We sell toys through our own web shop and the large marketplaces. We need a battery toy for children from three years: a sports car that turns itself into a triceratops and back while it drives. Families buy it from a short video, so it must do what the video shows as soon as cells are in, without being built or steered. It drives about, rears up, roars and flashes, folds down and drives on.

It is played with on hard, dry indoor floors, among walls and chair legs. It must free itself when it runs into something. Children will lean on it, hold it while it changes and twist its clawed feet, which should stay where they are set. None of this should end in a return. It travels by post in its car shape, assembled, and must hold that shape when switched off. Parents change the cells, sometimes the wrong way round.

We expect to sell 200,000 a year.

| Need | Target or limit |
|---|---|
| Size as a car | at most 230 long, 135 wide, 110 mm high |
| Height as a dinosaur | at least 1.5 times the car's |
| Mass with cells | at most 500 g |
| Speed on fresh cells | at least 0.2 m/s |
| Full change, car to car | at most 15 s |
| Supply | household cells, 4.5 V, 2 W on average |
| Play on one set of cells | 3 h |
| Blocked by a wall | drives away within 3 s |
| Child leaning on the back | 50 N downward |
| Held or forced during the change | nothing breaks |
| Cells | reached only with a tool; the fastener stays with the toy; a reversed cell does no harm |
| Standards | EN 71-1, EN 62115 |

The designer's answer:

Places are given as (y, z): y rearward from the front wheels' axis, z up from the floor, in mm. x is the distance from the centre plane.

## What has to fit under a car 110 mm high

Three cells in series give 4.5 V. I expect 0.38 A on average, so 3 h takes 1.1 Ah. AAA cells hold about 1 Ah and fall short; AA cells give about 2 Ah at this drain. Side by side they need a bay 55 mm long. The steering drive goes ahead of it in a 34 mm well. Together they set a tub 136 mm long and a wheelbase of 100.

The load cases are 50 N on the back, a hand that stops the change, and a pull on the tail, which I take as 10 N.

## One motor that never reverses

| Choice | Taken | Alternative | Why it loses |
|---|---|---|---|
| Power | one 130-size motor, a pinion in front and a worm behind | a second motor for the change | it needs its own drive and a control to time it |
| Change | grooved cams | a crank | within 5% of the low pose for 52° of a turn, 1.8 s; the cam rests for 110°, 3.9 s |
| Rearing | pivot at the stern | pivot amidships | a 60 mm arm at 35° lifts the neck 34 mm: about 1.3 times the car's height |
| Finding a way out | drive wheels in a free turret | a fixed driven axle | it pushes on at the wall |

Travel runs through 8:24, 10:40 and 8:24 teeth, 36 to 1. At 9,000 rpm the 18 mm wheels turn at 250 rpm: π × 18 × 250 / 60 = 236 mm/s.

The change runs through a one-start worm on 30 teeth and three stages of 4 to 1, 1,920 to 1. One cycle takes 12.8 s. The worm's lead angle is 5.7°, so the body's weight can't turn it back without power while its friction coefficient stays above 0.1. A push on the switched-off car is another matter: treads that roll turn the motor, and with it the worm. From the middle of the cams' low rest, 55/360 × 1,920/36 × π × 18 mm = 0.46 m starts the change.

## A turret that steers by being blocked

Both drive wheels are fast on their axle and hold the turret straight while they grip. When the car is blocked they spin, and the torque in the upright shaft swings the turret. I estimate 2.9 N on the treads and a grip near 1: 2.9 × 9 mm / 3 = 8.7 N mm on the shaft, against about 3 N mm of friction. A bearing 7.6 mm long keeps the turret upright, with 1.1 mm of room round it in its well.

Two rollers at y 99 carry the rear. The four large wheels are for show and hang 1 mm above the floor. If they touched, they would take load off the treads and resist a sideways turn. A foot on each flank stands on the tub's rim, and each shoulder crank lies on a rest, so play in the pivots can't let the front down.

## Rearing by 35 degrees

The body turns about (123, 41). Two cams move their followers by 8.6 mm; slotted levers then raise pins at the hips by 17 mm. The neck goes from z 49 to 118. Links anchored on the chassis use the same stroke to turn the head 36° back to level, the front legs 70° down, the hind legs 40° and the tail 85°. The frill's tip ends at about 118 + 46 = 164 mm.

I estimate the raised parts at 230 g, centred 84 mm ahead of the pivot: 0.19 N m. The body rises 35° over 90° of cam, at a peak of about 0.61 to 1, so the cam shaft needs about 0.12 N m. The worm wheel gives 0.008 N m at rated load; × 64 that is 0.51 N m, less the losses of three spur stages.

## What gives way when a child holds on

The last gear drives the cam shaft through a clutch of six 30° posts on a 7.5 mm radius. The spring presses with 39 N, and 47 N as the posts ride out. With 10° of friction angle, 47 × tan 40° × 7.5 = 0.30 N m. The plate slides on lugs about 10 mm from the axis, where 0.3 N m makes 29 N. On the corners of the 3 mm hexagon, 1.7 mm out, it would be about 170 N, and friction there could hold the plate in.

A front leg that is forced down slips along a slot in its link at an estimated 45 N. With an 11 mm lever and 82 mm to the toe, that is 6 N at the toe. Lifting the leg clicks it back.

Head, tail, hind legs and a front leg that is forced up have no release. Nor has the body while the cams rest: a hand that lifts it then pulls the followers straight against the cams' rims, which are 3 mm thick at the low pose for that reason. At the tail, 10 N at 60 mm meets a link only 3 mm from the axle: 200 N. That link is therefore a 6.8 mm thick block.

Before moulds are ordered, each of the five needs a release that holds through the change and the post, gives way before a piece breaks and clicks back.

Each claw's hinge has an O-ring squeezed by 20%, which is meant to keep the claw where it is set.

## Cells, roar and wires

Ribs 6 mm apart pass a cell's 5.1 mm pip but keep its flat end off the contact. The door's screw is necked, and its thread is wider than the door's hole. A slide switch breaks the supply. The board carries a 1.1 A resettable fuse, a 0.5 A one for a stalled motor and a guard against reversed supply. One cam closes a leaf switch in the high pose, which starts the roar. A 32 ohm speaker keeps the peak near 0.5 A.

Speaker and lamp wires pass the body pivot in a slack loop, held by combs on the tub and clips on the left flank. No wire enters the turret.

## Shells, gears and steel

At 200,000 a year, moulds suit every plastic piece. Covering walls are about 1.2 mm and carrying walls 1.5, with draft on the deep faces.

| Pieces | Material | Process |
|---|---|---|
| Flanks, deck, head, jaw, brow horns, tail, legs, claws, wheel rings, knob, ankle pins | ABS, coloured through | injection moulding |
| Back cover, crest, frills, exhaust panel | ABS | moulding, silver spray |
| Canopy, nose horn, wheel hubs | clear ABS | injection moulding |
| Tub, lid, door, gearbox, turret, neck and hip links | ABS | injection moulding |
| Pinions on motor and turret shaft, worm, turret, second and clutch gears, cams, rollers, shoulder and tail links | acetal | injection moulding |
| Crown gears, shaft pinion, worm wheel, third gear, clutch plate and hub, levers, cranks, neck and body pins, drive wheels | PA6 | injection moulding |
| Treads | TPE | injection moulding |
| Stub axles | C10C steel | cold heading, nickel |
| Cam shaft | 11SMnPb30 hexagon bar | sawing |
| Clutch and cell springs; contacts | spring steel | coiling; stamping |
| Boards | FR4 | made and populated to our layout |

Every gear pair runs acetal on PA6, since like on like wears faster. Motor, speaker, switches, steel pins, O-rings, plugs and screws are bought.

The gearbox halves have a spigot at each of four screws, but only two locate. A shrinkage difference of 0.3% over the 61 mm between the ears is 0.18 mm, more than four close sockets would take. The front ear has a round socket and the rear ear a slot pointing at it; the other two are free.

The front claws' halves meet on three pegs, with a likely scatter of ±0.12 mm. Three close sockets with 0.05 mm of room would leave some pairs to be fitted by hand, so only the heel's peg has a close round one. The toes' peg is 0.4 mm thinner and sits in a slot pointing at the heel's; the third, as thin, is free.

## From gearbox to closed body

1. Fit contacts, switch, exhaust panel and rollers in the tub.
2. Build turret, motor and crown shaft. Lay them with gears and clutch in the right gearbox half, close it, then add the left cam, levers and cranks.
3. Fit board and gearbox, plug in the leads and put on the lid.
4. Hang in head, back cover and tail, close the flanks over them and add the deck.
5. Add legs, wheels, cells and door.

For service, raise the body; two screws from below free the lid over the board.

## Check

| Target | Verdict |
|---|---|
| Car size | met: 208 × 120 × 98 mm, over exhausts and claws |
| Dinosaur height | met: about 164 mm, 1.7 times |
| Mass | to be tested: estimate 430 g |
| Speed | met at the motor's 9,000 rpm: 0.24 m/s |
| Change | met at the same speed: 12.8 s |
| 4.5 V, 2 W | voltage met; 1.7 W estimated, to be tested |
| 3 h | to be tested: 1.1 Ah of about 2 |
| Leaves a wall in 3 s | to be tested |
| 50 N on the back | to be tested: I expect almost no margin, so before release a stress sum in both poses, from back cover to treads and rollers, must find the weakest pieces, which then need ribs or thicker walls, at some cost in mass |
| Nothing breaks when forced | missed: head, tail, hind legs and a front leg that is forced up have no release, nor has the body while the cams rest; a hard enough pull breaks them |
| Holds its shape when off | to be tested with shaking; not shown when the car is pushed: unless the motor's drag keeps the treads from rolling, the travel gears need a coupling that lets them turn without the motor |
| Feet stay as set | to be tested; a claw twisted past the end of its swing, 74° in front and 80° behind, has no release, so what its hinge bears there has to be worked out; if a child can break it, it needs a release too |
| Cells and door | tool and reversed cell met; that the screw stays in the door is missed, as turning it while pulling can thread it out; it must get a steel retaining ring, which needs a longer neck and more room in the tub, and how the ring goes onto the neck behind the door has to be worked out |
| Standards | to be tested |

One more weak spot remains. The hind legs turn only 5° against the floor, so they add little to the rearing; to turn them further, the hip links' anchors and cranks must be laid out anew. The model still has this weak spot, and it still lacks the five releases, the door screw's retaining ring with its longer neck and extra room, and any coupling in the travel gears, claw releases, ribs or thicker walls that the tests and sums will call for.

design.py (build123d, millimetres) builds the pieces and their assembly, and ends with product, the parts list, where each made piece names the folder of its shop programs. Part 1 of 4:

FILE: design.py
"""Triceratops transforming toy car: one motor drives a bump-and-go turret and a cam that rears the body up."""

import functools
import math

from build123d import *

# x runs to the car's left, y rearward from the front axle, z up. Side places are (y, z).

# Mouldings
WALL, SKIN = 1.5, 1.2  # walls that carry, and walls that only cover
DRAFT, FIT_DRAFT = 1.0, 0.55
PLAY = 0.2  # on the diameter of every moulded pivot
GRIP = 0.06  # interference of a press fit
PIN_GRIP, KNURL_GRIP = 0.02, 0.04  # of a 2 and a 3 mm steel shank in ABS; the knurl that holds it stands 0.05 proud and isn't drawn
STUD_PLAY, STAKE_T = 0.1, 0.7  # a stud in its hole, and the head that is melted on it
SCREW_D, PILOT_D, CLEAR_D, BOSS_D, HEAD_ROOM_D = 2.3, 1.7, 2.6, 4.6, 5.0
PEG_D = 2.5
PIN_D = 2.0

# Axes
WHEELBASE, WHEEL_Z = 100, 20
TURRET_Y, AXLE_Z = 33, 9
ROLLER = (99, 9)
PIVOT = (123, 41)
NECK = (0, 49)
SHOULDER = (6, 35)
HIP = (95, 35)
TAIL = (116, 56)
WRIST = (-38.6, 24.8)
ANKLE = (51, 33.3)
LIFT, FRONT_CLAW_SWING, REAR_CLAW_SWING = 35, 74, 80

# Linkage: anchors on the chassis, and cranks as (radius, angle from +y)
NECK_ANCHOR, LEG_ANCHOR, HIP_ANCHOR, TAIL_ANCHOR = (105, 59), (67, 31), (113, 23), (111, 46)
SHOULDER_CRANK, NECK_CRANK, HIP_CRANK, TAIL_CRANK = (16, 230), (10, 70), (18.1, 238), (5, 10)
LEVER_PIVOT, LEVER_ARM = (69, 57), (17, -22)
JOURNAL_D, EYE_D, LIMB_PIVOT_D = 4.2, 7.2, 6.0
LONG_JOURNAL_D, LONG_EYE_D, NECK_PEG_D = 4.6, 8.8, 5.0  # of the long links to neck and shoulders
LEVER_T, NECK_LINK_T, LEG_LINK_T, CRANK_T, HIP_LINK_T = 3.0, 2.4, 2.8, 2.4, 2.0
LEVER_X, NECK_LINK_X, LEG_LINK_X, CRANK_X, HIP_LINK_X = 17.1, 21.0, 21.6, 24.6, 30.2
LEVER_SEAT_X = LEVER_X + 2  # under the head of the lever's screw, which lies sunk
SHOULDER_D, SHOULDER_BOSS_D, CRANK_TIP_D = 8.4, 11.6, 8
KEY_AF, KEY_X = 7, (37.7, 41.4)  # the crank's hexagon, pressed into its leg

# Body
FLANK_X = 31.5
EAR_X = 20.3  # outer face of the head's ears
BRACKET_X = 13.0  # inner face of the flanks' rear brackets
BULKHEAD_Y = 112
TIE_D, TIE_FLAT, TIE_KEY, PIVOT_EYE_R = 4.6, 1.8, 1.2, 3.6  # neck pin and body pin, with a flat on each end
TAIL_AXLE_D, TAIL_AXLE = 3, 30  # a steel pin through the tail's root
COVER_PEGS, COVER_PEGS_X = [(45, 49.5), (85, 62)], (29.9, 27.2)
DECK_SCREW, DECK_SEAT_X = (116.5, 45.5), 31.4

# Legs
FRONT_LEG_X, REAR_LEG_X = (34, 55), (35, 56.5)  # inner rim, outer face
CLAW_X = 45
SHOULDER_SEAT_X, HIP_SEAT_X = 42.6, 42.5  # under the screws' heads
HIP_STEP_X = 40.6  # the hip axle steps down here, and the leg's lip lies under the screw's washer
WHEEL_D, WHEEL_W, HUB_D, WELL_R = 38, 11, 27.4, 20.2
WELL_DEPTH, WHEEL_PROUD, HUB_SEAT = 11.5, 1.5, 4  # a wheel's face stands proud of its arch; its axle's head and its hub sit HUB_SEAT deep
STUB_D, STUB_LENGTH = 3.0, 15
STUB_PROFILE = [(STUB_D - 0.4, -STUB_LENGTH), (STUB_D, 0.5 - STUB_LENGTH), (STUB_D, 0), (5.4, 0), (5.4, 0.9), (4.8, 1.2)]
HUB_FINGERS, FINGER_W, FINGER_ROOT_Z, HUB_BARB_Z, HUB_BARB = [72 + 90 * k for k in range(4)], 3, -2.6, -8.2, 0.5  # they snap behind tabs of the ring
LUG_HALF, LUG_R, WRIST_D = 4, 6.1, 7.4
ANKLE_PIN_D, ANKLE_HEAD_D, ANKLE_HALF, ANKLE_LEAN = 3.2, 4.0, 9.7, 8
TONGUE_HALF = 7.8
CORD, GLAND, GLAND_W = 1.5, 1.2, 2.1  # an O-ring squeezed by 20% stiffens each claw's hinge


def polar(centre, radius, angle):
    return centre[0] + radius * math.cos(math.radians(angle)), centre[1] + radius * math.sin(math.radians(angle))


def bearing(a, b):
    return math.degrees(math.atan2(b[1] - a[1], b[0] - a[0]))


def turned(point, centre, angle):
    return polar(centre, math.dist(centre, point), bearing(centre, point) + angle)


def crossing(a, ra, b, rb, hand):
    """The place ra from a and rb from b, to the left (1) or right (-1) of the line from a to b."""
    d = math.dist(a, b)
    return polar(a, ra, bearing(a, b) + hand * math.degrees(math.acos((ra * ra + d * d - rb * rb) / (2 * ra * d))))


def swing(anchor, pivot, crank):
    """How far a limb turns on the body, about +x, while the body rises."""
    start = polar(pivot, *crank)
    moved = turned(anchor, PIVOT, LIFT)
    hand = 1 if (crank[1] - bearing(pivot, anchor)) % 360 < 180 else -1
    return (bearing(pivot, crossing(pivot, crank[0], moved, math.dist(anchor, start), hand)) - crank[1] + 180) % 360 - 180


SHOULDER_PIN, NECK_PIN = polar(SHOULDER, *SHOULDER_CRANK), polar(NECK, *NECK_CRANK)
HIP_PIN, TAIL_PIN = polar(HIP, *HIP_CRANK), polar(TAIL, *TAIL_CRANK)
FOLLOWER = polar(LEVER_PIVOT, *LEVER_ARM)
HIP_RAISED = turned(HIP, PIVOT, -LIFT)
LEVER_SWING = bearing(LEVER_PIVOT, HIP_RAISED) - bearing(LEVER_PIVOT, HIP)

# Drive. Travel: 8:24, 10:40, 8:24 = 36 to 1. Cam: 1:30 and three times 10:40 = 1920 to 1.
MODULE, LAST_MODULE, SPUR_PLAY, MESH_PLAY, PINION_SHIFT = 0.5, 0.6, 0.05, 0.1, 0.3
MOTOR_TEETH, CROWN_TEETH, PINION_TEETH, WHEEL_TEETH, WORM_WHEEL_TEETH = 8, 24, 10, 40, 30
CAM_RATIO = (WHEEL_TEETH // PINION_TEETH) ** 3  # turns of the worm wheel to one of the cam
STAGE = MODULE * (PINION_TEETH + WHEEL_TEETH) / 2 + SPUR_PLAY
LAST_STAGE = LAST_MODULE * (PINION_TEETH + WHEEL_TEETH) / 2 + SPUR_PLAY
CROWN_R = MODULE * CROWN_TEETH / 2
CROWN_TOOTH = [(-0.45, 0.45, 0.08), (0.1, 0.65, 0.2), (1.1, 0.75, 0.12)]  # outward from the pitch circle, and half the width at root and tip; it bears at the middle section
CROWN_DISC_R, CROWN_SLOT = CROWN_R + 1.25, 13
CROWN_GAP = MODULE * (MOTOR_TEETH / 2 + PINION_SHIFT) + MESH_PLAY  # from a pinion's axis to its crown's pitch plane
CROWN_Y = TURRET_Y - STAGE
WORM_D, WORM_LEAD, WORM_TURNS = 5.0, math.pi * MODULE, 5
WORM_SHAFT, CAM_SHAFT = (63.5, 35), (86.5, 44)
MOTOR_Z = WORM_SHAFT[1] + (MODULE * WORM_WHEEL_TEETH + WORM_D) / 2 + MESH_PLAY
MOTOR_Y, MOTOR_LENGTH = 30.2, 25  # the can of a 130 motor
SECOND_SHAFT = polar(WORM_SHAFT, STAGE, 57)
THIRD_SHAFT = crossing(SECOND_SHAFT, STAGE, CAM_SHAFT, LAST_STAGE, 1)
GEARBOX_X, GEAR_ROOM_X = 12.7, 11.2
SHORT_PIN, MIDDLE_PIN, GEAR_PIN, LONG_PIN = 6, 22, 24, 28
BORE_D, HEX_AF, CAM_HUB_D, FOLLOWER_D = 2.12, 3.0, 6.4, 4.6
CAM_LOW = math.dist(CAM_SHAFT, FOLLOWER)
CAM_HIGH = math.dist(CAM_SHAFT, turned(FOLLOWER, LEVER_PIVOT, LEVER_SWING))
LOW_DWELL, RISE, CAM_RIM, LOW_RIM = 110, 90, 1.2, 3  # the rim is thick at the low dwell, where a hand that rears the body pulls on it
CAM_R = CAM_HIGH + FOLLOWER_D / 2 + PLAY + CAM_RIM
CAM_ANGLE = bearing(CAM_SHAFT, FOLLOWER)  # the follower stands in the middle of the low dwell
CLUTCH_POSTS, CLUTCH_R, CLUTCH_RAMP, CLUTCH_RISE = 6, 7.5, 30, 0.8  # greased, it slips at 0.3 N m; the lift asks 0.12 without friction
CLUTCH_LUGS, CLUTCH_LUG_R, CLUTCH_LUG_W, CLUTCH_D = 3, (9.4, 11.2), 4, 22  # the plate slides on lugs at its rim
CLUTCH_X, CLUTCH_PLATE_T, CLUTCH_LIFT, CLUTCH_SLEEVE_D, CLUTCH_WASHER_X = -1.0, 2.4, 1.0, 5.8, 2.2
SPRING_D, SPRING_WIRE, SPRING_FITTED, SPRING_FREE = 9.3, 1.1, 7.2, 10.9
SPRING_X = 0.1 - GEAR_ROOM_X + WALL
DRIVE_WHEEL_D, TREAD_T, TREAD_W, TREAD_STRETCH, DRIVE_WHEEL_X = 2 * AXLE_Z, 1.5, 3.0, 0.4, 6.3
TURRET_D, TURRET_NECK_D, TURRET_FLOOR_Z, TURRET_SCREW_Y = 31.6, 8.0, 3.4, 9.5
TURRET_BEARING_Z, TURRET_WELL_D = (17.3, 24.9), TURRET_D + 2.2  # a long greased bearing on its shaft keeps the turret upright and clear of its well
LEAF_SWITCH, LEAF_BLOCK, LEAF_STROKE = (99, 63.6), 3.4, 1.1
LEAF_T, LEAF_GAP = 0.12, 0.4  # the switch's leaves
SLIP_TRAVEL, SLIP_NECK = 11, 4.0  # a front leg that is forced down slips out of its link's eye at 45 N in the link, 6 N at the toe

# Chassis
CHASSIS_X, CHASSIS_Y, FLOOR_Z, RIM_Z, STERN_Z = 29.3, (-11, 125), 7, 26, 16.5
STOP_Z, WAIST_Z, STERN_TOP_Z = 28.4, 39, 35.4  # the tub's rim: in front, where the lowered body stands on it, amidships and at the stern
BAY_X, BAY_Y, BAY_ROOF_Z = 22.6, (53.6, 108.4), 23.2  # three AA cells, IEC LR6
CELL_PITCH, CELL_Z, CELL_D, CELL_LENGTH = 15, 15.8, 14.3, 50.3
CONTACT_T, CONTACT_Z, CONTACT_LEG, TONGUE_W, TONGUE_ROOT, TONGUE_TOP, TAG_W = 0.2, 7.6, (4.6, 6.3), 5.6, 1.6, 12, 2
CELL_SPRING_D, CELL_SPRING_WIRE, CELL_SPRING_FREE = 5.6, 0.5, 7.2  # at each minus end
CELL_SPRING_FITTED = round(BAY_Y[1] - BAY_Y[0] - 2 * CONTACT_T - CELL_LENGTH, 1)
PIP_GAP, PIP_RIB = 6, 0.6  # ribs at each plus end pass the pip and keep a reversed cell off the contact
UNDER_SCREW, COVER_X, COVER_END_Y = (16.5, 12.5), 19.5, 49.5
FRONT_FOOT, REAR_FOOT = (8, 7.6), (17.4, 114)
GEARBOX_FLOOR_Z, UNDER_SEAT_Z = 21.5, 17.8
FEET, FOOT_T = [(FRONT_FOOT, GEARBOX_FLOOR_Z + 0.2), (REAR_FOOT, RIM_Z)], 1.8
DOOR_SCREW_Y, DOOR_HOOK_X, DOOR_HOOK_Y, DOOR_HOOK_W, DOOR_SLIDE = 117, 18, 47.4, 8, 1.7
DOOR_SCREW_NECK, DOOR_SCREW_THREAD, DOOR_LIP_D = 7.7, 6.3, 1.9
ROLLER_X, ROLLER_W = 26, 2.6
BOARD_Y, BOARD_Z, BOARD_SIZE, BOARD_SCREW_X = -2.2, 13.4, (46, 13.4), 20
LAMP_BOARD_SIZE, LED_PITCH = (29, 9.6), 5
WIRE_PITCH, LAMP_PADS = 3.6, (3.6, 3.2)  # the first of each pair of solder holes, on its board
SOCKETS = {"Gearbox": (-11, 4), "Cell": (-1.4, 2), "Body": (9.2, 5)}  # JST PH on the main board: x of the middle, and poles
SOCKET_Y, SOCKET_PITCH, PLUG_TOP = -3.4, 2, 8
COMB_X, COMB_Z, COMBS_Y, STERN_COMB = 26, 20.5, (58, 86), (25.2, 110.2)  # slotted ribs hold the wires beside the battery bay
CASE_CLIP, LEAF_CLIP = (52.5, 45), (77, 66)  # and on the gearbox, away from the cam
SWITCH_AT, SWITCH_TRAVEL, SWITCH_PIN_PITCH, SWITCH_HOLES, SWITCH_EAR_T = (-17.2, 120.2), 3, 3, 15, 0.4
SWITCH_SCREWS = [(SWITCH_AT[0] + s * SWITCH_HOLES / 2, SWITCH_AT[1]) for s in (1, -1)]


# Features. An outline is a list of corners (u, v), rounded corners (u, v, radius) and points on arcs (u, v, ARC).
ARC = "arc"


def side(u, v, h):
    return Vector(h, u, v)


def plan(u, v, h):
    return Vector(u, v, h)


def front(u, v, h):
    return Vector(u, h, v)


def both_sides(half):
    """A symmetric outline from its half at u >= 0."""
    return half + [(-p[0], *p[1:]) for p in reversed(half) if p[0]]


def mirrored(*places):
    return [(s * x, y) for x, y in places for s in (1, -1)]


def oblong(u0, u1, v0, v1, radius=0):
    return [(u, v, radius) for u, v in ((u0, v0), (u1, v0), (u1, v1), (u0, v1))]


def polygon(centre, radius, sides, start=0):
    return [polar(centre, radius, start + 360 * k / sides) for k in range(sides)]


def hexagon(across, centre=(0, 0)):
    return polygon(centre, across / math.sqrt(3), 6)


def strap(a, da, b, db):
    """The outline round two circles."""
    way, flare = bearing(a, b), math.degrees(math.acos((da - db) / 2 / math.dist(a, b)))
    return [polar(a, da / 2, way + flare), (*polar(a, da / 2, way + 180), ARC), polar(a, da / 2, way - flare),
            polar(b, db / 2, way - flare), (*polar(b, db / 2, way), ARC), polar(b, db / 2, way + flare)]


def arc_centre(a, m, b):
    p, q = m - a, b - a
    n = p.cross(q)
    return a + (n.cross(p) * q.dot(q) + q.cross(n) * p.dot(p)) / (2 * n.dot(n)), n.normalized()


def stretches(outline, inset=0.0):
    """The lines and arcs of an outline as [start, point on the arc or None], moved inward by inset."""
    out, flat = [], [Vector(p[0], p[1]) for p in outline]
    for k, p in enumerate(outline):
        if p[2:] == (ARC,):
            out[-1][1] = flat[k]
        elif p[2:] and p[2]:
            back, on = (flat[k - 1] - flat[k]).normalized(), (flat[(k + 1) % len(flat)] - flat[k]).normalized()
            half, radius = math.acos(back.dot(on)) / 2, p[2]
            out.append([flat[k] + back * radius / math.tan(half), flat[k] + (back + on).normalized() * radius * (1 / math.sin(half) - 1)])
            out.append([flat[k] + on * radius / math.tan(half), None])
        else:
            out.append([flat[k], None])
    if not inset:
        return out
    up = Vector(0, 0, math.copysign(1, sum(a.cross(b).Z for a, b in zip(flat, flat[1:] + flat[:1]))))
    normals = []
    for (a, m), (b, _) in zip(out, out[1:] + out[:1]):
        centre, axis = arc_centre(a, m, b) if m is not None else (None, None)
        normals.append([up.cross(b - a if m is None else axis.cross(p - centre)).normalized() for p in (a, a if m is None else m, b)])
    return [[a + (normals[k - 1][2] + normals[k][0]) * inset / (1 + normals[k - 1][2].dot(normals[k][0])),
             None if m is None else m + normals[k][1] * inset] for k, (a, m) in enumerate(out)]


def level(view, outline, h, inset=0.0):
    """An outline laid in a view at height h, which may be a function of u and v."""
    spot = lambda p: None if p is None else view(p.X, p.Y, h(p.X, p.Y) if callable(h) else h)
    ring = [(spot(a), spot(m)) for a, m in stretches(outline, inset)]
    return [(a, m, b) for (a, m), (b, _) in zip(ring, ring[1:] + ring[:1])]


def edge(a, m, b):
    return Edge.make_line(a, b) if m is None else Edge.make_three_point_arc(a, m, b)


def poles(a, m, b):
    """A line or arc as three weighted poles."""
    if m is None:
        return [a, (a + b) / 2, b], [1, 1, 1]
    centre, middle = arc_centre(a, m, b)[0], (a + b) / 2
    weight = (middle - centre).length / (a - centre).length
    return [a, centre + (middle - centre) / weight ** 2, b], [1, weight, 1]


def band(low, high):
    """The face between two stretches: a plane, cylinder or cone wherever it can be one."""
    (a, m, b), (c, n, d) = low, high
    if m is None and n is None and abs((b - a).cross(c - a).normalized().dot(d - a)) < 1e-7:
        return Face(Wire.make_polygon([a, b, d, c]))
    if m is not None and n is not None:
        (centre, axis), (other, _) = arc_centre(a, m, b), arc_centre(c, n, d)
        if ((c - a) - (d - b)).length + ((c - a) - (n - m)).length < 1e-7:
            return Face.extrude(edge(a, m, b), c - a)
        if (other - centre).cross(axis).length + abs((a - centre).cross(axis).dot(c - centre)) + abs((b - centre).cross(axis).dot(d - centre)) < 1e-6:
            turn = math.degrees(math.atan2((a - centre).cross(b - centre).dot(axis), (a - centre).dot(b - centre))) % 360
            return Face.revolve(Edge.make_line(a, c), turn, Axis(centre, axis))
    return Face.make_surface_from_curves(edge(*low), edge(*high))


def lofted(*levels, blend=()):
    """A solid through levels. A level whose index is in blend is the corner that a round cuts off between its neighbours."""
    faces, k = [Face(Wire([edge(*s) for s in end])) for end in (levels[0], levels[-1])], 0
    while k < len(levels) - 1:
        if k + 1 in blend:
            for three in zip(*levels[k:k + 3]):
                points, weights = zip(*(poles(*s) for s in three))
                faces.append(Face.make_bezier_surface(list(points), list(weights)))
        else:
            faces += [band(*pair) for pair in zip(levels[k], levels[k + 1])]
        k += 2 if k + 1 in blend else 1
    return Solid(Shell(faces))


def pad(view, outline, h0, h1, draft=DRAFT, bevel=0.0, inset=0.0):
    """An outline drawn from h0 to h1, narrowing by the draft, with a bevel at h1."""
    knee = h1 - math.copysign(bevel, h1 - h0)
    lean = inset + abs(knee - h0) * math.tan(math.radians(draft))
    return lofted(level(view, outline, h0, inset), level(view, outline, knee, lean), *([level(view, outline, h1, lean + bevel)] if bevel else []))


def prism(view, outline, h0=-80, h1=80, inset=0.0):
    return pad(view, outline, h0, h1, draft=0, inset=inset)


def turning(view, at, profile):
    """A round feature at (u, v) from its (diameter, h) steps."""
    origin, axis = view(*at, 0), view(0, 0, 1)
    corners = [(0, profile[0][1]), *profile, (0, profile[-1][1])]
    return Solid.revolve(Face(Wire.make_polygon([view(at[0] + d / 2, at[1], h) for d, h in corners])), 360, Axis(origin, axis))


def post(view, at, d, h0, h1, draft=DRAFT, bevel=0.0):
    """A round boss, peg or hole of diameter d at h0, narrowing by the draft toward h1."""
    knee = h1 - math.copysign(bevel, h1 - h0)
    tip = d - 2 * abs(knee - h0) * math.tan(math.radians(draft))
    return turning(view, at, [(d, h0), (tip, knee), *([(tip - 2 * bevel, h1)] if bevel else [])])


def rod(view, at, d, h0, h1, bevel=0.0):
    return post(view, at, d, h0, h1, 0, bevel)


def hole(view, at, d, h0, h1, lead=0.3):
    """A hole with a lead-in at its mouth h0 and diameter d at h1. A deep one has draft."""
    mouth = d + 2 * (abs(h1 - h0) - lead) * math.tan(math.radians(FIT_DRAFT)) * (abs(h1 - h0) > 3)
    return turning(view, at, [(mouth + 2 * lead, h0), (mouth, h0 + math.copysign(lead, h1 - h0)), (d, h1)])


def pin_hole(view, at, d, h0, h1, lead=0.3):
    """A straight seat for a steel pin, with a lead-in at h0."""
    return turning(view, at, [(d + 2 * lead, h0), (d, h0 + math.copysign(lead, h1 - h0)), (d, h1)])


def widened(d, length):
    """The diameter of a drafted fit, so far from where it is d."""
    return d + 2 * length * math.tan(math.radians(FIT_DRAFT))


def join(*solids):
    add(list(solids))


def cut(*solids):
    add(list(solids), mode=Mode.SUBTRACT)


def paired(*solids):
    """Features of the left side, and their mirror images."""
    return [*solids, *(s.mirror(Plane.YZ) for s in solids)]


def other_hand(piece, plane=Plane.YZ):
    with BuildPart() as part:
        add(piece)
        mirror(about=plane, mode=Mode.REPLACE)
    return part.part


# Legs


def wheel_well(y, face_x, grown=0.0):
    """The well for a show wheel, open below."""
    mouth, floor = [(y + 20, WHEEL_Z), (y - 20, WHEEL_Z), (y - 17.4, 0), (y + 17.4, 0)], face_x - WELL_DEPTH - grown
    return post(side, (y, WHEEL_Z), 2 * (WELL_R + grown), floor, face_x + 1, -DRAFT) + pad(side, mouth, floor, face_x + 1, -DRAFT, inset=-grown)


def stub_boss(y, face_x):
    """Boss and bore for a stub axle."""
    floor, end, at = face_x - WELL_DEPTH, face_x + WHEEL_PROUD - WHEEL_W + 0.3, (y, WHEEL_Z)
    return turning(side, at, [(6.4, floor - 6.4), (6.7, floor - 0.5), (6.4, end)]), pin_hole(side, at, STUB_D - KNURL_GRIP, end, floor - 6.4)


@functools.cache
def make_front_arch_left():
    rim_x, face_x = FRONT_LEG_X
    floor = face_x - WELL_DEPTH
    rim = [(-25.9, 5.8), (-26.3, 30), (-23.8, 38, ARC), (-17.3, 44.3), (-7.5, 50.3, ARC), (3, 53.6), (6.5, 53.8, ARC), (10, 52.8), (16.2, 48.9, ARC),
           (21.8, 43.9), (26.8, 39, ARC), (30, 32), (29, 20, ARC), (25.4, 8), (19, 7.2), (18, 9), (-18, 9), (-19.4, 5.2)]
    crease = [(-22, 6.8), (-22.6, 29.5), (-20.6, 35.6, ARC), (-15.8, 40.9), (-7.2, 43, ARC), (3, 43.6), (6.2, 43.4, ARC), (9.4, 42.9), (15, 42, ARC),
              (20.2, 40.6), (24.4, 37, ARC), (27, 31.4), (26.2, 20, ARC), (23.4, 9.4), (19.3, 8.4), (18.3, 10), (-18.3, 10), (-19.8, 6.3)]
    forearm = [(-31.4, 7), (-31.4, 30.6), (-24, 30.3), (-23.4, 6.2)]
    lug = [polar(WRIST, LUG_R, 80), (*polar(WRIST, LUG_R, 170), ARC), polar(WRIST, LUG_R, 275), (-37.2, 8.2), (-30.6, 7.4), (-30.6, 30.2)]
    cap = [(-19.6, 46), (-15.8, 41.2), (-7.2, 43.3, ARC), (3, 43.9), (9.4, 43.2), (15, 42.3, ARC), (20.2, 40.9), (24, 46), (24, 60), (-19.6, 60)]
    boss, bore = stub_boss(0, face_x)
    with BuildPart() as part:
        join(lofted(level(side, rim, rim_x), level(side, rim, 46.5, 0.25), level(side, rim, 53, 0.45), level(side, crease, face_x), blend=[2]),
             lofted(level(side, forearm, rim_x, 0.1), level(side, forearm, CLAW_X - LUG_HALF), level(side, forearm, 50.7, 0.15), level(side, forearm, 51.5, 0.95)))
        # Raised cap of the wing
        join(lofted(level(side, rim, rim_x, -0.4), level(side, rim, 46.7, -0.15), level(side, rim, 53.4, 0.05), level(side, crease, face_x + 0.3, -0.2), blend=[2]) & pad(side, cap, rim_x, face_x + 1, FIT_DRAFT, inset=-0.2))
        cut(wheel_well(0, face_x))
        grown = wheel_well(0, face_x, SKIN)
        cut(lofted(level(side, rim, rim_x - 1, SKIN), level(side, rim, 48, SKIN + 0.35), level(side, rim, 50.2, SKIN + 0.7), level(side, crease, face_x - SKIN, 1)) - grown,
            pad(side, oblong(-29.8, -23, 9, 28.8), rim_x - 1, 49) - grown)
        # Lug for the claw, and the chevrons on the forearm
        join(pad(side, lug, CLAW_X - LUG_HALF, CLAW_X + LUG_HALF, draft=0.8),
             pad(side, [(-31, 28.4), (-29, 27), (-25, 28.2), (-25, 23.6), (-29, 21.4), (-31, 22.8)], 51, 52.8, bevel=0.5),
             pad(side, [(-30.6, 15.8), (-25, 14.6), (-25, 7.4), (-30.6, 8)], 51, 52.3, bevel=0.4))
        cut(*[hole(side, WRIST, WRIST_D + PLAY, CLAW_X + s * LUG_HALF, CLAW_X) for s in (1, -1)],
            pad(side, [(-35.8, 9.6), (-31.5, 9.1), (-31.5, 28.8), (-33.5, 28.9), (-33.5, 21), (-36.4, 17.6)], CLAW_X - LUG_HALF - 1, CLAW_X + LUG_HALF - WALL))
        # Shoulder socket and stub axle boss
        join(post(side, SHOULDER, 10.5, floor - 0.5, KEY_X[0]), boss)
        cut(shoulder_key(KEY_AF - GRIP), pad(side, hexagon(KEY_AF + 0.6, SHOULDER), KEY_X[0] - 0.1, KEY_X[0] + 0.3, draft=45), rod(side, SHOULDER, CLEAR_D, KEY_X[0], floor),
            post(side, SHOULDER, HEAD_ROOM_D, SHOULDER_SEAT_X, floor + 1, -DRAFT), bore)
    return part.part


def shoulder_key(across):
    """The end of a shoulder crank, and its socket."""
    return pad(side, hexagon(across, SHOULDER), KEY_X[0] - 0.1, KEY_X[1], FIT_DRAFT)


def make_front_arch_right():
    return other_hand(make_front_arch_left())


@functools.cache
def make_rear_arch_left():
    rim_x, face_x = REAR_LEG_X
    floor = face_x - WELL_DEPTH
    rim = [(76.8, 4.8), (72.4, 28.5), (72.1, 33.5, ARC), (73.6, 38.5), (84, 50.4, ARC), (97, 58.2), (114.8, 57), (123, 46.6, ARC), (129.2, 36), (128.7, 25, ARC),
           (126.2, 13.4), (119.6, 12.6), (117, 14), (82, 9), (81, 4.6)]
    crease = [(79, 6.2), (75.6, 28.8), (75.4, 33.2, ARC), (76.8, 37.8), (85.4, 48.2, ARC), (96.6, 55.6), (111.6, 55), (119, 45.4, ARC), (125, 35), (125, 25, ARC),
              (123.2, 15), (120, 13.8), (117.4, 15.2), (81.8, 10.2), (80.8, 5.8)]
    lamp = [(75.6, 38.4), (76.6, 49), (98, 60.8), (99, 52), (84, 42)]
    lamp_face = [(77.2, 39.6), (78, 41.8), (96.6, 56.6), (97.6, 52.6), (84.4, 43)]
    spoiler = [(95.4, 54), (99.4, 65), (115.4, 63), (116.4, 60.2), (112.6, 57.6), (110, 52)]
    spoiler_face = [(96.4, 54.6), (98.2, 57.4), (113.4, 59.4), (113.8, 58.9), (111.4, 57.4), (109.4, 52.8)]
    shin = [polar(ANKLE, 12.2, 247), (*polar(ANKLE, 12.2, 285), ARC), polar(ANKLE, 12.2, 328), (67.4, 23.4), (67.8, 26.8), (74.5, 29.6), (78.6, 6),
            (72, 4.8), (69.8, 6.8), (62.6, 5.3), (56.6, 6.6), (54.9, 4.7), (48, 10)]
    shin_room = [(48, 20.2), (55, 19.6), (61.6, 24), (66, 21.8), (68.9, 22.2), (69.3, 25.8), (76, 28.6), (79, 8.6), (56, 8.4), (54.4, 7.2), (49.4, 10.8)]
    crown_room = [(77.4, 38), (78, 48.1), (99.2, 59.6), (100.8, 63.3), (113.6, 61.6), (111, 58), (108, 52), (86, 44)]
    crown_floor = [(78.4, 39.2), (79, 41.4), (98, 54.8), (99.6, 56.6), (110.2, 57.8), (109.4, 56.2), (107.6, 52.4), (86, 44.4)]
    tongue = [polar(ANKLE, 2.9, 70), (*polar(ANKLE, 2.9, 165), ARC), polar(ANKLE, 2.9, 262), (57.4, 29.2), (60.6, 27.6), (61.4, 25.4), (65, 24.2), (61.4, 30.2), (56, 32.8)]
    boss, bore = stub_boss(WHEELBASE, face_x)
    with BuildPart() as part:
        join(lofted(level(side, rim, rim_x), level(side, rim, 50, 0.3), level(side, rim, 54.5, 0.5), level(side, crease, face_x), blend=[2]),
             lofted(level(side, lamp, rim_x), level(side, lamp, 48.5, 0.25), level(side, lamp_face, 55)),
             lofted(level(side, spoiler, rim_x), level(side, spoiler, 49, 0.25), level(side, spoiler_face, 55.6)),
             pad(side, shin, rim_x, 53, bevel=0.7))
        cut(wheel_well(WHEELBASE, face_x))
        grown = wheel_well(WHEELBASE, face_x, SKIN)
        cut(lofted(level(side, rim, rim_x - 1, SKIN), level(side, rim, 51, SKIN + 0.35), level(side, rim, 52.8, SKIN + 0.65), level(side, crease, face_x - SKIN, 0.8)) - grown,
            pad(side, shin_room, rim_x - 1, 51.7) - grown, lofted(level(side, crown_room, rim_x - 1), level(side, crown_room, 47.8, 0.25), level(side, crown_floor, 53.4)))
        # Tongue for the claw; knee disc, ram and guard plates on the shin
        join(pad(side, tongue, CLAW_X - TONGUE_HALF, CLAW_X + TONGUE_HALF, draft=0.6), post(side, ANKLE, 8, CLAW_X - TONGUE_HALF, CLAW_X + TONGUE_HALF, draft=0.6), post(side, (71.3, 18.6), 9.8, 52, 55.6, bevel=0.6),
             pad(side, [(48, 20.6), (53.8, 20), (55.6, 15.8), (53.8, 14.6), (49.4, 18.4)], 52, 54.6, bevel=0.6),
             pad(side, [(47.8, 17.4), (53, 12.6), (55.6, 12.6), (54.6, 6), (48.8, 10.4)], 52, 54.2, bevel=0.7),
             pad(side, [(56.6, 12.2), (63.8, 11.6), (69.8, 9.8), (69.8, 8), (56.6, 8.6)], 52, 54, bevel=0.7),
             pad(side, oblong(59, 63, 7.7, 12.8), 52, 54.8, bevel=0.7))
        cut(prism(side, strap((70.6, 22.4), 1, (72, 14.8), 1), 55, 57), rod(side, ANKLE, ANKLE_PIN_D + PLAY, CLAW_X - 1.4, CLAW_X + 1.4),
            *[hole(side, ANKLE, ANKLE_PIN_D + PLAY, CLAW_X + s * TONGUE_HALF, CLAW_X + s * 1.4) for s in (1, -1)],
            hole(side, ANKLE, ANKLE_PIN_D + 2 * GLAND, CLAW_X + TONGUE_HALF, CLAW_X + TONGUE_HALF - GLAND_W, 0.2))
        # Bores for the hip axle and the hip link's peg, and the stub axle's boss
        join(post(side, HIP, 9.4, floor - 0.5, FLANK_X + PLAY), post(side, HIP_PIN, 7.4, floor - 0.5, HIP_LINK_X + HIP_LINK_T + PLAY),
             post(side, HIP_PIN, 9.4, floor - 0.5, HIP_STEP_X), boss)
        cut(hole(side, HIP, LIMB_PIVOT_D, FLANK_X + PLAY, HIP_STEP_X + PLAY), rod(side, HIP, JOURNAL_D + PLAY, HIP_STEP_X, floor), hole(side, HIP_PIN, JOURNAL_D + PLAY, HIP_LINK_X + HIP_LINK_T + PLAY, HIP_SEAT_X),
            *[post(side, at, 6.9, HIP_SEAT_X - PLAY, floor + 1, -DRAFT) for at in (HIP, HIP_PIN)], bore)
    return part.part


def make_rear_arch_right():
    return other_hand(make_rear_arch_left())


CLAW_PEGS = [(-67, 10.2), (-54.4, 22.6), (-45.2, 10.7)]  # toes, top and heel
CLAW_PEGS_D = (PEG_D - 0.4, PEG_D - 0.4, PEG_D)


@functools.cache
def front_claw_shell():
    """The half of a front claw at x > 0, without its pegs."""
    palm = [(-60.5, 8.4), (-60.5, 21.6), (-53.5, 26.8), (-47.5, 29.4), (-40, 30.6), (-37.5, 20), (-37.5, 13), (-42, 7.4)]
    guard = [(-59, 7.8), (-58.6, 23.6), (-52, 28.6), (-48.4, 14), (-49.6, 7.8)]
    heel = [(-62.4, 6.5), (-61.4, 9.4), (-48, 11.6), (-37.4, 14.8), (-31.9, 12.4), (-39.2, 5.3), (-47.4, 5.6), (-49.2, 6.5)]
    toes = [(-74.8, 8.4), (-73, 13.4), (-67, 16.6), (-57, 18.8), (-57, 9), (-72.6, 6.2)]
    toes_face = [(-71.4, 9), (-70.4, 11.4), (-66, 13.8), (-58, 15.8), (-58, 10), (-70, 7.8)]
    middle_toe = [(-76.6, 8.4), (-74.6, 14.6), (-66.8, 19.2), (-58, 21.4), (-58, 8.2), (-74.6, 5.6)]
    slot = [polar(WRIST, LUG_R + 0.8, 100), (*polar(WRIST, LUG_R + 0.8, 170), ARC), polar(WRIST, LUG_R + 0.8, 250), (-40.4, 7.6), (-40.4, 4), (-28, 4), (-28, 34), (-40, 34)]
    ankle_disc = (-53.6, 12.3)
    with BuildPart() as part:
        join(pad(side, palm, 0, 11, bevel=1.3), pad(side, guard, 0, 13, bevel=1.8), pad(side, heel, 0, 12.4, bevel=0.7),
             lofted(level(side, toes, 0), level(side, toes, 9.4, 0.2), level(side, toes_face, 12)), pad(side, middle_toe, 0, 4.8, bevel=1),
             post(side, WRIST, 13, 0, 13.4, bevel=0.7))
        # Ankle disc with its ridge, bellows, tendon, instep plate and the rosette on the barrel
        join(post(side, ankle_disc, 9.2, 10.5, 14.2, bevel=0.6), pad(side, [(-56.8, 10.4), (-57.2, 11.6), (-50.4, 14.2), (-50, 13)], 13.5, 14.9, bevel=0.3),
             *[pad(side, strap((-47.6 + 1.7 * k, 18.2 + k), 1.3, (-45.6 + 1.7 * k, 15 + k), 1.3), 10, 12, bevel=0.3) for k in range(3)],
             pad(side, [(-50.6, 25), (-43, 28), (-43, 24.6), (-49.6, 22)], 10, 12, bevel=0.6),
             pad(side, [(-49, 12.8), (-42.6, 14.2), (-41.7, 10.2), (-49, 8.2)], 10.5, 13.2, bevel=0.5),
             pad(side, [(-52, 26), (-51.8, 28.4), (-46.6, 30.4), (-45.6, 28.8)], 0, 5.4, bevel=0.7))
        cut(*[post(side, polar(WRIST, 3.2, 45 * k), 1.7, 13.6, 12.9, draft=20) for k in range(8)], post(side, WRIST, 2.4, 13.6, 12.9, draft=20))
        cut(pad(side, palm, -1, 9.8, bevel=0.7, inset=SKIN), pad(side, [(-73.3, 8.7), (-72, 12.6), (-66.5, 15.4), (-55, 17.9), (-55, 10.3), (-72.1, 7.6)], -1, 10.2, bevel=1.2),
            pad(side, middle_toe, -1, 3.6, bevel=0.5, inset=SKIN), pad(side, guard, -1, 11.7, bevel=1.3, inset=SKIN + 0.1),
            post(side, WRIST, 10.2, -1, 11.4), post(side, (-53.8, 13), 5.6, 5, 12.4), pad(side, [(-43, 7.1), (-39.8, 6.9), (-34.8, 11.9), (-37.6, 13.1), (-43, 11)], -1, 10.6), pad(side, slot, -1, LUG_HALF + 0.15, draft=0.5))
        # Sleeve that turns in the lug, with half of the O-ring's groove
        join(post(side, WRIST, widened(WRIST_D, 10), 12, GLAND_W / 2, FIT_DRAFT, 0.2), rod(side, WRIST, WRIST_D + PLAY - 2 * GLAND, 2, 0, 0.2), *[post(side, at, 4.6, x, 0, FIT_DRAFT) for at, x in zip(CLAW_PEGS, (10.4, 12, 10.4))])
        cut(post(side, WRIST, 3.4, -1, 11.4))
    return part.part


def make_front_claw_left():
    """The heel's socket places it on the right half. The toes' slot points at that socket and keeps it from turning; the top's socket is free."""
    toes, top, heel = CLAW_PEGS
    width = widened(CLAW_PEGS_D[0] + 0.05, 8)
    ends = [polar(toes, s * 0.2, bearing(toes, heel)) for s in (-1, 1)]
    with BuildPart() as part:
        add(front_claw_shell())
        cut(*[hole(side, at, PEG_D + 0.05, 0, 8) for at in (top, heel)], pad(side, strap(ends[0], width, ends[1], width), 0, 8, FIT_DRAFT))
    return part.part


def make_front_claw_right():
    with BuildPart() as part:
        add(front_claw_shell())
        join(*[post(side, at, widened(d, 9), 1, -4, FIT_DRAFT, 0.3) for at, d in zip(CLAW_PEGS, CLAW_PEGS_D)])
        mirror(about=Plane.YZ, mode=Mode.REPLACE)
    return part.part

def rear_claw_room():
    """The hollow of a rear claw, which opens downward."""
    return lofted(level(plan, oblong(-8.3, 8.3, -5.3, 15.2), -13), level(plan, oblong(-8.2, 8.2, -5.2, 14.8), -7.8),
                  level(plan, oblong(-8.1, 8.1, -5.1, 4.2), 2.6), level(plan, oblong(-7.9, 7.9, -4.9, -1.8), 11.8)) + lofted(
        level(plan, oblong(-3.1, 3.1, -4.9, 7), -1), level(plan, oblong(-3.05, 3.05, -4.85, 6.4), 2.6), level(plan, oblong(-2.95, 2.95, -4.75, 3.4), 9.6), level(plan, oblong(-2.7, 2.7, -4.65, -0.4), 14.8))


def make_rear_claw():
    """About its hinge, with the sole upright."""
    toes = [(-6.7, -8), (-6.7, 15.2), (-0.6, 13.6), (6.3, 3), (10, -2), (3, -9.6)]
    middle_toe = [(-6.75, -7.8), (-6.75, 18), (0.8, 15.8), (4.8, 10, ARC), (8, 2.4), (6, -2)]
    cuff = [(-6.8, -8.1), (-6.8, 2.6), (-3.4, 1.8), (-1.6, -1.7), (5.4, -1.6), (6.4, 2.6), (8.6, 1.6), (12.6, -4.6), (3, -10.2)]
    strap_plate = [(6.6, 1.4), (8.8, 2.4), (16.6, -6.6), (15.2, -7.8), (9, -3)]
    half = [pad(side, toes, 0, 9.7, bevel=0.9), pad(side, middle_toe, 0, 4.4, bevel=0.8), pad(side, cuff, 0, 10.3, bevel=0.5),
            pad(side, strap_plate, 0, 6, bevel=0.3), post(side, (-0.1, -6.6), 9.4, 8.1, 11.2, bevel=0.5),
            pad(side, oblong(-0.8, 0.6, -10.2, -3), 10.8, 11.7, bevel=0.3), pad(side, [(-5.4, 13), (-1.6, 12), (3.6, 3.6), (-5.4, 5)], 9, 10.2, bevel=0.4)]
    with BuildPart() as part:
        join(*paired(*half))
        cut(rear_claw_room(), *paired(turning(side, (0, 0), [(ANKLE_PIN_D - GRIP / 2, 7), (ANKLE_PIN_D - GRIP / 2, ANKLE_HALF - 0.4), (ANKLE_HEAD_D, ANKLE_HALF), (ANKLE_HEAD_D, 11)])))
    return part.part


def make_ankle_pin(staked=True):
    """Moulded with the head at +z; the other end is staked into the claw's countersink."""
    tip = [(ANKLE_HEAD_D, -ANKLE_HALF), (ANKLE_PIN_D, 0.4 - ANKLE_HALF)] if staked else [(ANKLE_PIN_D - 0.6, -ANKLE_HALF - 0.15), (ANKLE_PIN_D, 0.15 - ANKLE_HALF)]
    with BuildPart() as part:
        join(turning(plan, (0, 0), [*tip, (ANKLE_PIN_D, ANKLE_HALF - 0.4), (ANKLE_HEAD_D, ANKLE_HALF)]))
    return part.part


def make_wheel_ring():
    """Axis z, outer face at z = 0."""
    r, seat, treads = WHEEL_D / 2, HUB_D / 2 - GRIP / 2, 44
    with BuildPart() as part:
        with BuildSketch(Plane.XZ):
            Polygon((seat + 0.4, 0), (r - 1.2, 0), (r - 0.2, -1), (r, -WHEEL_W + 0.5), (r - 1.3, -WHEEL_W + 0.5), (r - 1.5, -1.4), (seat + 1.5, -1.4),
                    (seat + 1.4, -6), (seat - 1, -6), (seat - 1, -HUB_SEAT), (seat, -HUB_SEAT), (seat + 0.035, -0.4), align=None)
            Polygon((1.6, -HUB_SEAT), (6.2, -HUB_SEAT), (6.3, -2.6), (7.5, -2.6), (7.6, -6), (3.3, -6), (3.2, -WHEEL_W + 0.5), (1.67, -WHEEL_W + 0.5), align=None)
        revolve(axis=Axis.Z)
        with BuildSketch(Plane.XY.offset(-6)):
            with PolarLocations(10.2, 4, 35):
                Rectangle(6, 3)
        extrude(amount=1.8)
        join(*[pad(plan, oblong(seat - 0.4, seat + 1.2, -1.9, 1.9), -5.5, HUB_BARB_Z).rotate(Axis.Z, a) for a in HUB_FINGERS])
        window = pad(plan, oblong(seat - 1.5, seat + 1, -2.2, 2.2), -9, 0.05 - HUB_SEAT) & post(plan, (0, 0), 2 * seat + 0.3, -9, -3, FIT_DRAFT)
        cut(*[window.rotate(Axis.Z, a) for a in HUB_FINGERS])
        with PolarLocations(0, treads):
            cut(pad(plan, [(r - 0.6, -0.35), (r + 1, -0.7), (r + 1, 0.7), (r - 0.6, 0.35)], 0, -WHEEL_W + 1.5, draft=1))
    return part.part


def make_wheel_hub():
    """Clear lattice of ten forked spokes round a faceted dome. Axis z, as its ring."""
    spokes, dome = 10, [(7.2, -1), (6.4, 0.2), (4.4, 1.2), (1.8, 1.7)]
    catch = HUB_BARB_Z - 0.15
    barbed = turning(plan, (0, 0), [(HUB_D - 0.4, catch - 1.6), (HUB_D + 2 * HUB_BARB, catch - 0.3), (HUB_D + 2 * HUB_BARB, catch), (HUB_D + 0.1, catch), (HUB_D - 0.02, FINGER_ROOT_Z)])
    finger = (barbed - turning(plan, (0, 0), [(HUB_D - 1.3, -11), (HUB_D - 2.1, FINGER_ROOT_Z)])) & pad(plan, oblong(11, 16, -FINGER_W / 2, FINGER_W / 2), FINGER_ROOT_Z, -11)
    with BuildPart() as part:
        with BuildSketch(Plane.XY.offset(-2.5)):
            Circle(HUB_D / 2 - 0.6)
            Circle(HUB_D / 2 - 1.2, mode=Mode.SUBTRACT)
            Circle(8.2)
            with PolarLocations(0, spokes):
                Polygon((7.8, -1.1), (12.7, -3.3), (12.9, -2.1), (9.6, -0.4), (9.6, 0.4), (12.9, 2.1), (12.7, 3.3), (7.8, 1.1), align=None)
        extrude(amount=1.8)
        join(turning(plan, (0, 0), [(HUB_D - 0.6, -HUB_SEAT), (HUB_D, 0.3 - HUB_SEAT), (widened(HUB_D, -3.2), -0.6)]) - post(plan, (0, 0), HUB_D - 2.1, -5, 0, FIT_DRAFT),
             lofted(*[level(plan, polygon((0, 0), radius, 2 * spokes), z) for radius, z in dome]))
        cut(*[pad(plan, oblong(12, 14.5, -FINGER_W / 2 - 0.8, FINGER_W / 2 + 0.8), -4.5, FINGER_ROOT_Z).rotate(Axis.Z, a) for a in HUB_FINGERS])
        join(*[finger.rotate(Axis.Z, a) for a in HUB_FINGERS])
        cut(lofted(*[level(plan, polygon((0, 0), radius, spokes), z) for radius, z in ((6, -2.6), (4.9, -0.8), (1.6, 0.3))]))
    return part.part


def make_stub_axle():
    """Headed pin, knurled where it is pressed into the arch. The head bears at z = 0."""
    with BuildPart() as part:
        join(turning(plan, (0, 0), STUB_PROFILE))
    return part.part


# Head
BROW_FOOT, BROW_TOP = (-13.5, 71.5), (7.4, 86.2)
LAMP_DECK = [(-54.5, 34.6), (-42, 40), (-37, 49.5), (-14, 64)]  # the floor under the canopy
MOUTH = [(-63.6, 16.8), (-58, 19), (-51, 22.4), (-42, 24.6), (-34, 26), (-27, 28.4), (-17, 29)]
FRILL_X, FRILL_Z, FRILL_LEAN = 27, 38, 2.5  # the plates' inner face, and how it leans in above that height
FRILL_SCREW, FRILL_SEAT_X, FRILL_PEG = (9.2, 81.9), 27, (-12.5, 58)
HORN_X, HORN_Z, HORN_SCREW_Y = 13.3, 73.2, -9.8
CREST_SCREW, CREST_SEAT_Z, NOSE_SCREW, NOSE_SEAT_Z = (0, 4), 78, (0, -67.2), 26.6
JAW_SCREWS_Y, JAW_SEAT_Z = (-49, -24.4), 24
LAMP_Y, LAMP_Z, LAMP_SCREW_X, BOARD_T = -32, 39, 11.5, 1.6
CANOPY_TAB_X, CANOPY_TABS = 18.6, [(-31, 53), (-20, 60)]


def brow_z(y):
    return BROW_FOOT[1] + (y - BROW_FOOT[0]) * math.tan(math.radians(bearing(BROW_FOOT, BROW_TOP)))


def under(line, drop=0.0, floor=0):
    """Everything below a line of side places, lowered by drop."""
    return prism(side, [(line[0][0], floor), *[(y, z - drop) for y, z in line], (line[-1][0], floor)])


def cheek_x(z):
    return FRILL_X - 0.1 - (z - FRILL_Z) * math.tan(math.radians(FRILL_LEAN))


def arched(half, crown):
    """A symmetric section whose sides are joined by an arc through the crown's height."""
    return [*half, (0, crown, ARC), *[(-p[0], *p[1:]) for p in reversed(half)]]


NOSE_HORN_FOOT = both_sides([(1.8, -71.9), (3.4, -69), (3.4, -65.5), (2.2, -63)])


def nose_horn_foot(inset=0.0):
    """The two levels of the foot that sits in the snout's pocket."""
    return [level(plan, NOSE_HORN_FOOT, NOSE_SEAT_Z, inset + 0.2), level(plan, NOSE_HORN_FOOT, lambda x, y: 35 + 0.72 * (y + 71.9), inset)]


def canopy_tabs(inset=0.0):
    return [pad(plan, oblong(CANOPY_TAB_X - 0.65, CANOPY_TAB_X + 0.65, y - 2, y + 2), z + 4, z - 6, FIT_DRAFT, inset=inset) for y, z in CANOPY_TABS]


def crest_boss(d):
    return post(plan, CREST_SCREW, d, 88, CREST_SEAT_Z, FIT_DRAFT, 0.3)


def horn_root(grown=0.0):
    return [(HORN_X + u, v) for u, v in both_sides([(5 + grown, -22), (5 + grown, -9 + grown), (2.9 + grown, -6.2 + grown)])]


def head_cross_holes():
    """For the neck pin, the frills and the neck links."""
    return paired(hole(side, NECK, TIE_D + PLAY, EAR_X, 17.4), hole(side, FRILL_SCREW, PILOT_D, cheek_x(FRILL_SCREW[1]) + 0.1, 18), rod(side, FRILL_PEG, PEG_D - GRIP / 2, 27, 23),
                  hole(side, NECK_PIN, NECK_PEG_D + PLAY, EAR_X + 0.2, 18))


@functools.cache
def make_head_shell():
    # Rows: y, the side's (x, z) from the rim up, and the crown
    snout = [(-75.4, [(7.5, 8.3), (7.2, 19), (6.8, 19.8)], 20.2), (-74, [(13.3, 8.3), (12.9, 19.6), (12.2, 21.6)], 24.2), (-70.4, [(15, 8.3), (14.5, 27.2), (13, 29.4)], 32),
             (-63.5, [(17.9, 8.3), (17.2, 30.6), (14.4, 36.4)], 39.8), (-54.5, [(20.3, 8.3), (19.3, 34.6), (15.8, 44.6)], 47.6)]
    snout_room = [(-73.7, [(7, 4), (6.7, 18.6), (6.2, 19.4)], 19.8), (-72.5, [(12.3, 4), (11.8, 19.2), (11.1, 21)], 22.8), (-68.8, [(14.2, 4), (13.5, 26.4), (12.1, 28.4)], 31),
                  (-63, [(16.6, 4), (15.8, 30), (13.3, 35.2)], 38.2), (-55.9, [(18.4, 4), (17.4, 33.4), (14.4, 42)], 44.4)]
    cheeks = [(-54.5, [(20.3, 8.3), (19.8, 22), (19.3, 34.6), (18.6, 44), (16, 46)]), (-42, [(25.4, 8.3), (24.8, 27), (22.8, 40), (21.4, 50.4), (18, 53)]),
              (-29, [(30.2, 8.3), (29.5, 30.6), (26, 41), (22.8, 59.2), (19, 61.4)]), (-17, [(28.2, 8.3), (27.4, 33), (26.4, 41), (23.6, 67.4), (19.6, 69.4)])]
    brow = [(-19, 30), (-18.6, 64.4), BROW_FOOT, BROW_TOP, (12.6, 84.6), (12.2, 79.2), (4, 75), (-6.4, 59), (-9.4, 47), (-16.6, 30)]
    brow_room = [(-17.6, 20), (-17.1, 60), (-12.6, 62.9), (-12.4, brow_z(-12.4) - 1.9), (7.7, 84.5), (10.7, 83.4), (10.8, 78), (14, 70), (14, 20)]
    leaning = lambda inset: prism(front, both_sides([(cheek_x(10) - inset, 10), (cheek_x(95) - inset, 95)]))
    canopy_seat = both_sides([(17.6, -54.5), (19.2, -42), (20, -30), (20.4, -14)])
    ear = [polar(NECK, 4.4, 190), (*polar(NECK, 4.4, 270), ARC), polar(NECK, 4.4, 350), (8.2, 57), (8.7, 84.8), (7.2, brow_z(7.2) - 0.9), (-7, brow_z(-7) - 0.8)]
    with BuildPart() as part:
        join(lofted(*[level(front, arched(half, crown), lambda x, z: y + 0.02 * (z - 8.3) * (y < -75)) for y, half, crown in snout]),
             lofted(*[level(front, both_sides(half), y) for y, half in cheeks]), prism(side, brow) & leaning(0))
        # Seat of the canopy, with the eyes' notches
        cut(pad(plan, canopy_seat, 30, 80, -FIT_DRAFT, inset=0.1) - under([(-56, 34.6), *LAMP_DECK, (-13, 64.6)]), prism(side, [*LAMP_DECK[:2], (-36.2, 54), (-36.1, 60), (-54.76, 60)]))
        cut(lofted(*[level(front, arched(half, crown), lambda x, z: y + 0.015 * (z - 8.3) * ((y < -73) - (y > -57))) for y, half, crown in snout_room])
            - pad(plan, NOSE_HORN_FOOT, 45, NOSE_SEAT_Z - WALL, inset=-WALL),
            lofted(*[level(front, both_sides([(half[0][0], 4), *half[1:4]]), y, SKIN + 0.1) for y, half in [(-57, [(x - 0.7, z) for x, z in cheeks[0][1]]), *cheeks[1:3], (-16.9, cheeks[3][1])]])
            & under([(-57, 34.4), *[(y + 0.5, z) for y, z in LAMP_DECK]], 1.6), prism(side, brow_room) & leaning(SKIN + 0.1))
        cut(under([(-69, 8), (-65.2, 11.4), *MOUTH, (-16, 29)]), *[prism(side, [(y, z - 1), (y + 2.6, z + 2.3), (y + 3.6, z)]) for y, z in MOUTH[1:4]])
        # Collars for the brow horns
        horseshoe = lambda half, y0, y1: [(HORN_X + u, v) for u, v in both_sides([(half, y0), (half, y1 - 4), (half - 1.2, y1 - 1.4), (half - 3.6, y1)])]
        collar = lofted(level(plan, horseshoe(7.4, -13.2, -1), lambda x, y: brow_z(y) - 0.9), level(plan, horseshoe(6.4, -12.4, -4), lambda x, y: 81 + 0.8 * (y + 4)))
        join(*paired(collar, pad(plan, oblong(HORN_X - 6.2, HORN_X + 6.2, -12.8, -5), brow_z(-5) - 1, HORN_Z - 1.6) & under([BROW_FOOT, BROW_TOP], 0.4)))
        cut(*paired(pad(plan, horn_root(0.15), HORN_Z, 85, draft=-1), rod(plan, (HORN_X, HORN_SCREW_Y), CLEAR_D, 69, 75), rod(plan, (HORN_X, HORN_SCREW_Y), HEAD_ROOM_D, 55, HORN_Z - 1.6)))
        # Pockets for nose horn and crest, the pit behind the horn, the notch under the crest's tip, and the seams on the brow
        join(post(plan, CREST_SCREW, BOSS_D + 3, 88, CREST_SEAT_Z - WALL) & under([BROW_FOOT, (8, brow_z(8))], 0.9))
        cut(lofted(*nose_horn_foot(-0.05)), turning(plan, (0, -58.6), [(1.6, 38), (1.6, 42.2), (3.4, 43), (3.6, 48)]), crest_boss(BOSS_D + 0.3), pad(plan, oblong(-5, 5, 9.4, 14), 82.4, 90, -DRAFT),
            *[rod(plan, at, CLEAR_D, z - 2, z + 1) for at, z in ((CREST_SCREW, CREST_SEAT_Z), (NOSE_SCREW, NOSE_SEAT_Z))],
            *paired(prism(plan, oblong(18, 18.8, 4.6, 7.4), 80, 90) - under([BROW_FOOT, (8, brow_z(8))], 0.4)))
        # Ears for the neck pin and the neck links' pegs, bosses for jaw, lamp board and frills
        under_deck = under(LAMP_DECK, 0.6)
        join(*paired(prism(side, ear) & prism(front, [(EAR_X - 1.5, 44), (EAR_X - 0.1, 44), (EAR_X + 0.4, 86), (EAR_X - 2, 86)]),
                     post(plan, (LAMP_SCREW_X, LAMP_Y), BOSS_D + 0.4, 56, LAMP_Z + BOARD_T) & under_deck,
                     prism(side, [(6.8, 79.4), (11.6, 79.4), (11.7, 84), (6.7, 85)]) & pad(plan, oblong(16.6, cheek_x(82) - 0.5, 0, 20), 86, 79)),
             *[post(plan, (0, y), BOSS_D + 0.9, 60, JAW_SEAT_Z, draft=0.7) & under_deck for y in JAW_SCREWS_Y])
        cut(*head_cross_holes(), *paired(hole(plan, (LAMP_SCREW_X, LAMP_Y), PILOT_D, LAMP_Z + BOARD_T, LAMP_Z + 11)),
            *[hole(plan, (0, y), PILOT_D, JAW_SEAT_Z, JAW_SEAT_Z + 8.4) for y in JAW_SCREWS_Y], post(plan, (0, JAW_SCREWS_Y[1]), 3, 60, JAW_SEAT_Z + 9.5),
            prism(plan, oblong(-8, 8, LAMP_Y - 3.4, LAMP_Y + 3.4, 2), 45, 60),
            *paired(*canopy_tabs(-STUD_PLAY / 2)))
    return part.part


def make_jaw():
    # Its back is raked, to pass the chassis cover's edge and the shoulder links as the head nods
    rim = both_sides([(13.6, -63.4), (18, -55), (23, -42), (27.6, -29), (26.1, -19)])
    chin = both_sides([(12.8, -63), (15.6, -54.6), (19, -42.6), (21.6, -30), (20.8, -22)])
    keel = both_sides([(11, -61.6), (13.4, -54), (16, -43), (17.6, -31), (17.1, -24)])
    lip = [(-64, 16.2), *[(y, z - gape) for (y, z), gape in zip(MOUTH[1:], (2.2, 3, 2.4, 1, 0.5, 0.5))]]
    hull = lofted(level(plan, keel, 9.6), level(plan, chin, 12.4), level(plan, rim, 20), level(plan, rim, 30, -0.3))
    boss, well = 8.2, HEAD_ROOM_D + 0.4
    fore, aft = [(0, y) for y in JAW_SCREWS_Y]
    with BuildPart() as part:
        join(hull & under(lip))
        cut(lofted(level(plan, keel, 9.6 + SKIN, 0.5), level(plan, chin, 13.1, 1.2), level(plan, rim, 20.3, 1.35), level(plan, rim, 31, 1)),
            *[prism(side, [(y + 0.6, z + 1), (y + 1.6, z - 1.2), (y + 6, z + 3.2)]) for y, z in lip[1:5]])
        # Wells for the screws, the rear one open to the back
        join(post(plan, fore, boss, 10.4, JAW_SEAT_Z), pad(plan, strap(aft, boss, (0, 0), boss), 10.4, JAW_SEAT_Z) & hull)
        cut(post(plan, fore, well, 9, JAW_SEAT_Z - WALL), pad(plan, strap(aft, well, (0, 0), well), 9, JAW_SEAT_Z - WALL), *[rod(plan, at, CLEAR_D, 20, 25) for at in (fore, aft)])
    return part.part


def make_canopy(staked=True):
    rows = [(-54.3, 17.4, 43, 46.6), (-43, 18.9, 51.6, 56.8), (-30, 19.8, 60.4, 65.2), (-14.2, 20.2, 68.4, 72)]  # y, half width, shoulder, crown

    def dome(inset, past):
        wires = []
        for k, (y, half, shoulder, crown) in enumerate(rows):
            rim = [(half - inset, 25), (half - 0.7 - inset, shoulder - 2.6 - inset), (half - 1.4 - inset, shoulder - 0.9 - inset * 1.1, ARC), (half - 3 - inset / 2, shoulder + 0.2 - inset * 1.2)]
            wires.append(Wire([edge(*s) for s in level(front, arched(rim, crown - inset * 1.25), lambda x, z: y + (past - 0.012 * (z - shoulder + 4)) * ((k == 3) - (k == 0)))]))
        return Solid.make_loft(wires)

    cells = [(8.4 * (i + j % 2 / 2), -49 + 6 * j) for j in range(6) for i in range(-2, 3)]
    honeycomb = [prism(plan, [(x + u, y + v * 0.82) for u, v in polygon((0, 0), 4.3, 6, 30)], 30, 80) for x, y in cells if abs(x) < 13]
    with BuildPart() as part:
        join(dome(0, 0))
        cut(dome(1.5, 0.1), under([(-55, 34.6), *LAMP_DECK[1:], (-13, 64.6)], -0.05))
        cut(*(Compound(honeycomb) & dome(1.15, 0.05)).solids())
        # Tabs, staked under the head's deck
        deck = 1.92
        join(*paired(*[tab & (under(LAMP_DECK, -1.2) - under(LAMP_DECK, deck + (STAKE_T if staked else 1.6))) for tab in canopy_tabs()]))
        if staked:
            join(*paired(*[head & (under(LAMP_DECK, deck) - under(LAMP_DECK, deck + STAKE_T)) for head in canopy_tabs(-0.5)]))
    return part.part


def make_nose_horn():
    tip = both_sides([(1.1, -68.2), (2, -67.4), (2, -66.5), (1.3, -65.8)])
    with BuildPart() as part:
        join(lofted(*nose_horn_foot(), level(plan, tip, lambda x, y: 49 + 0.5 * (y + 68.2))))
        cut(hole(plan, NOSE_SCREW, PILOT_D, NOSE_SEAT_Z, NOSE_SEAT_Z + 7.2), post(plan, NOSE_SCREW, PILOT_D - 0.1, NOSE_SEAT_Z + 7, 44, FIT_DRAFT))
    return part.part
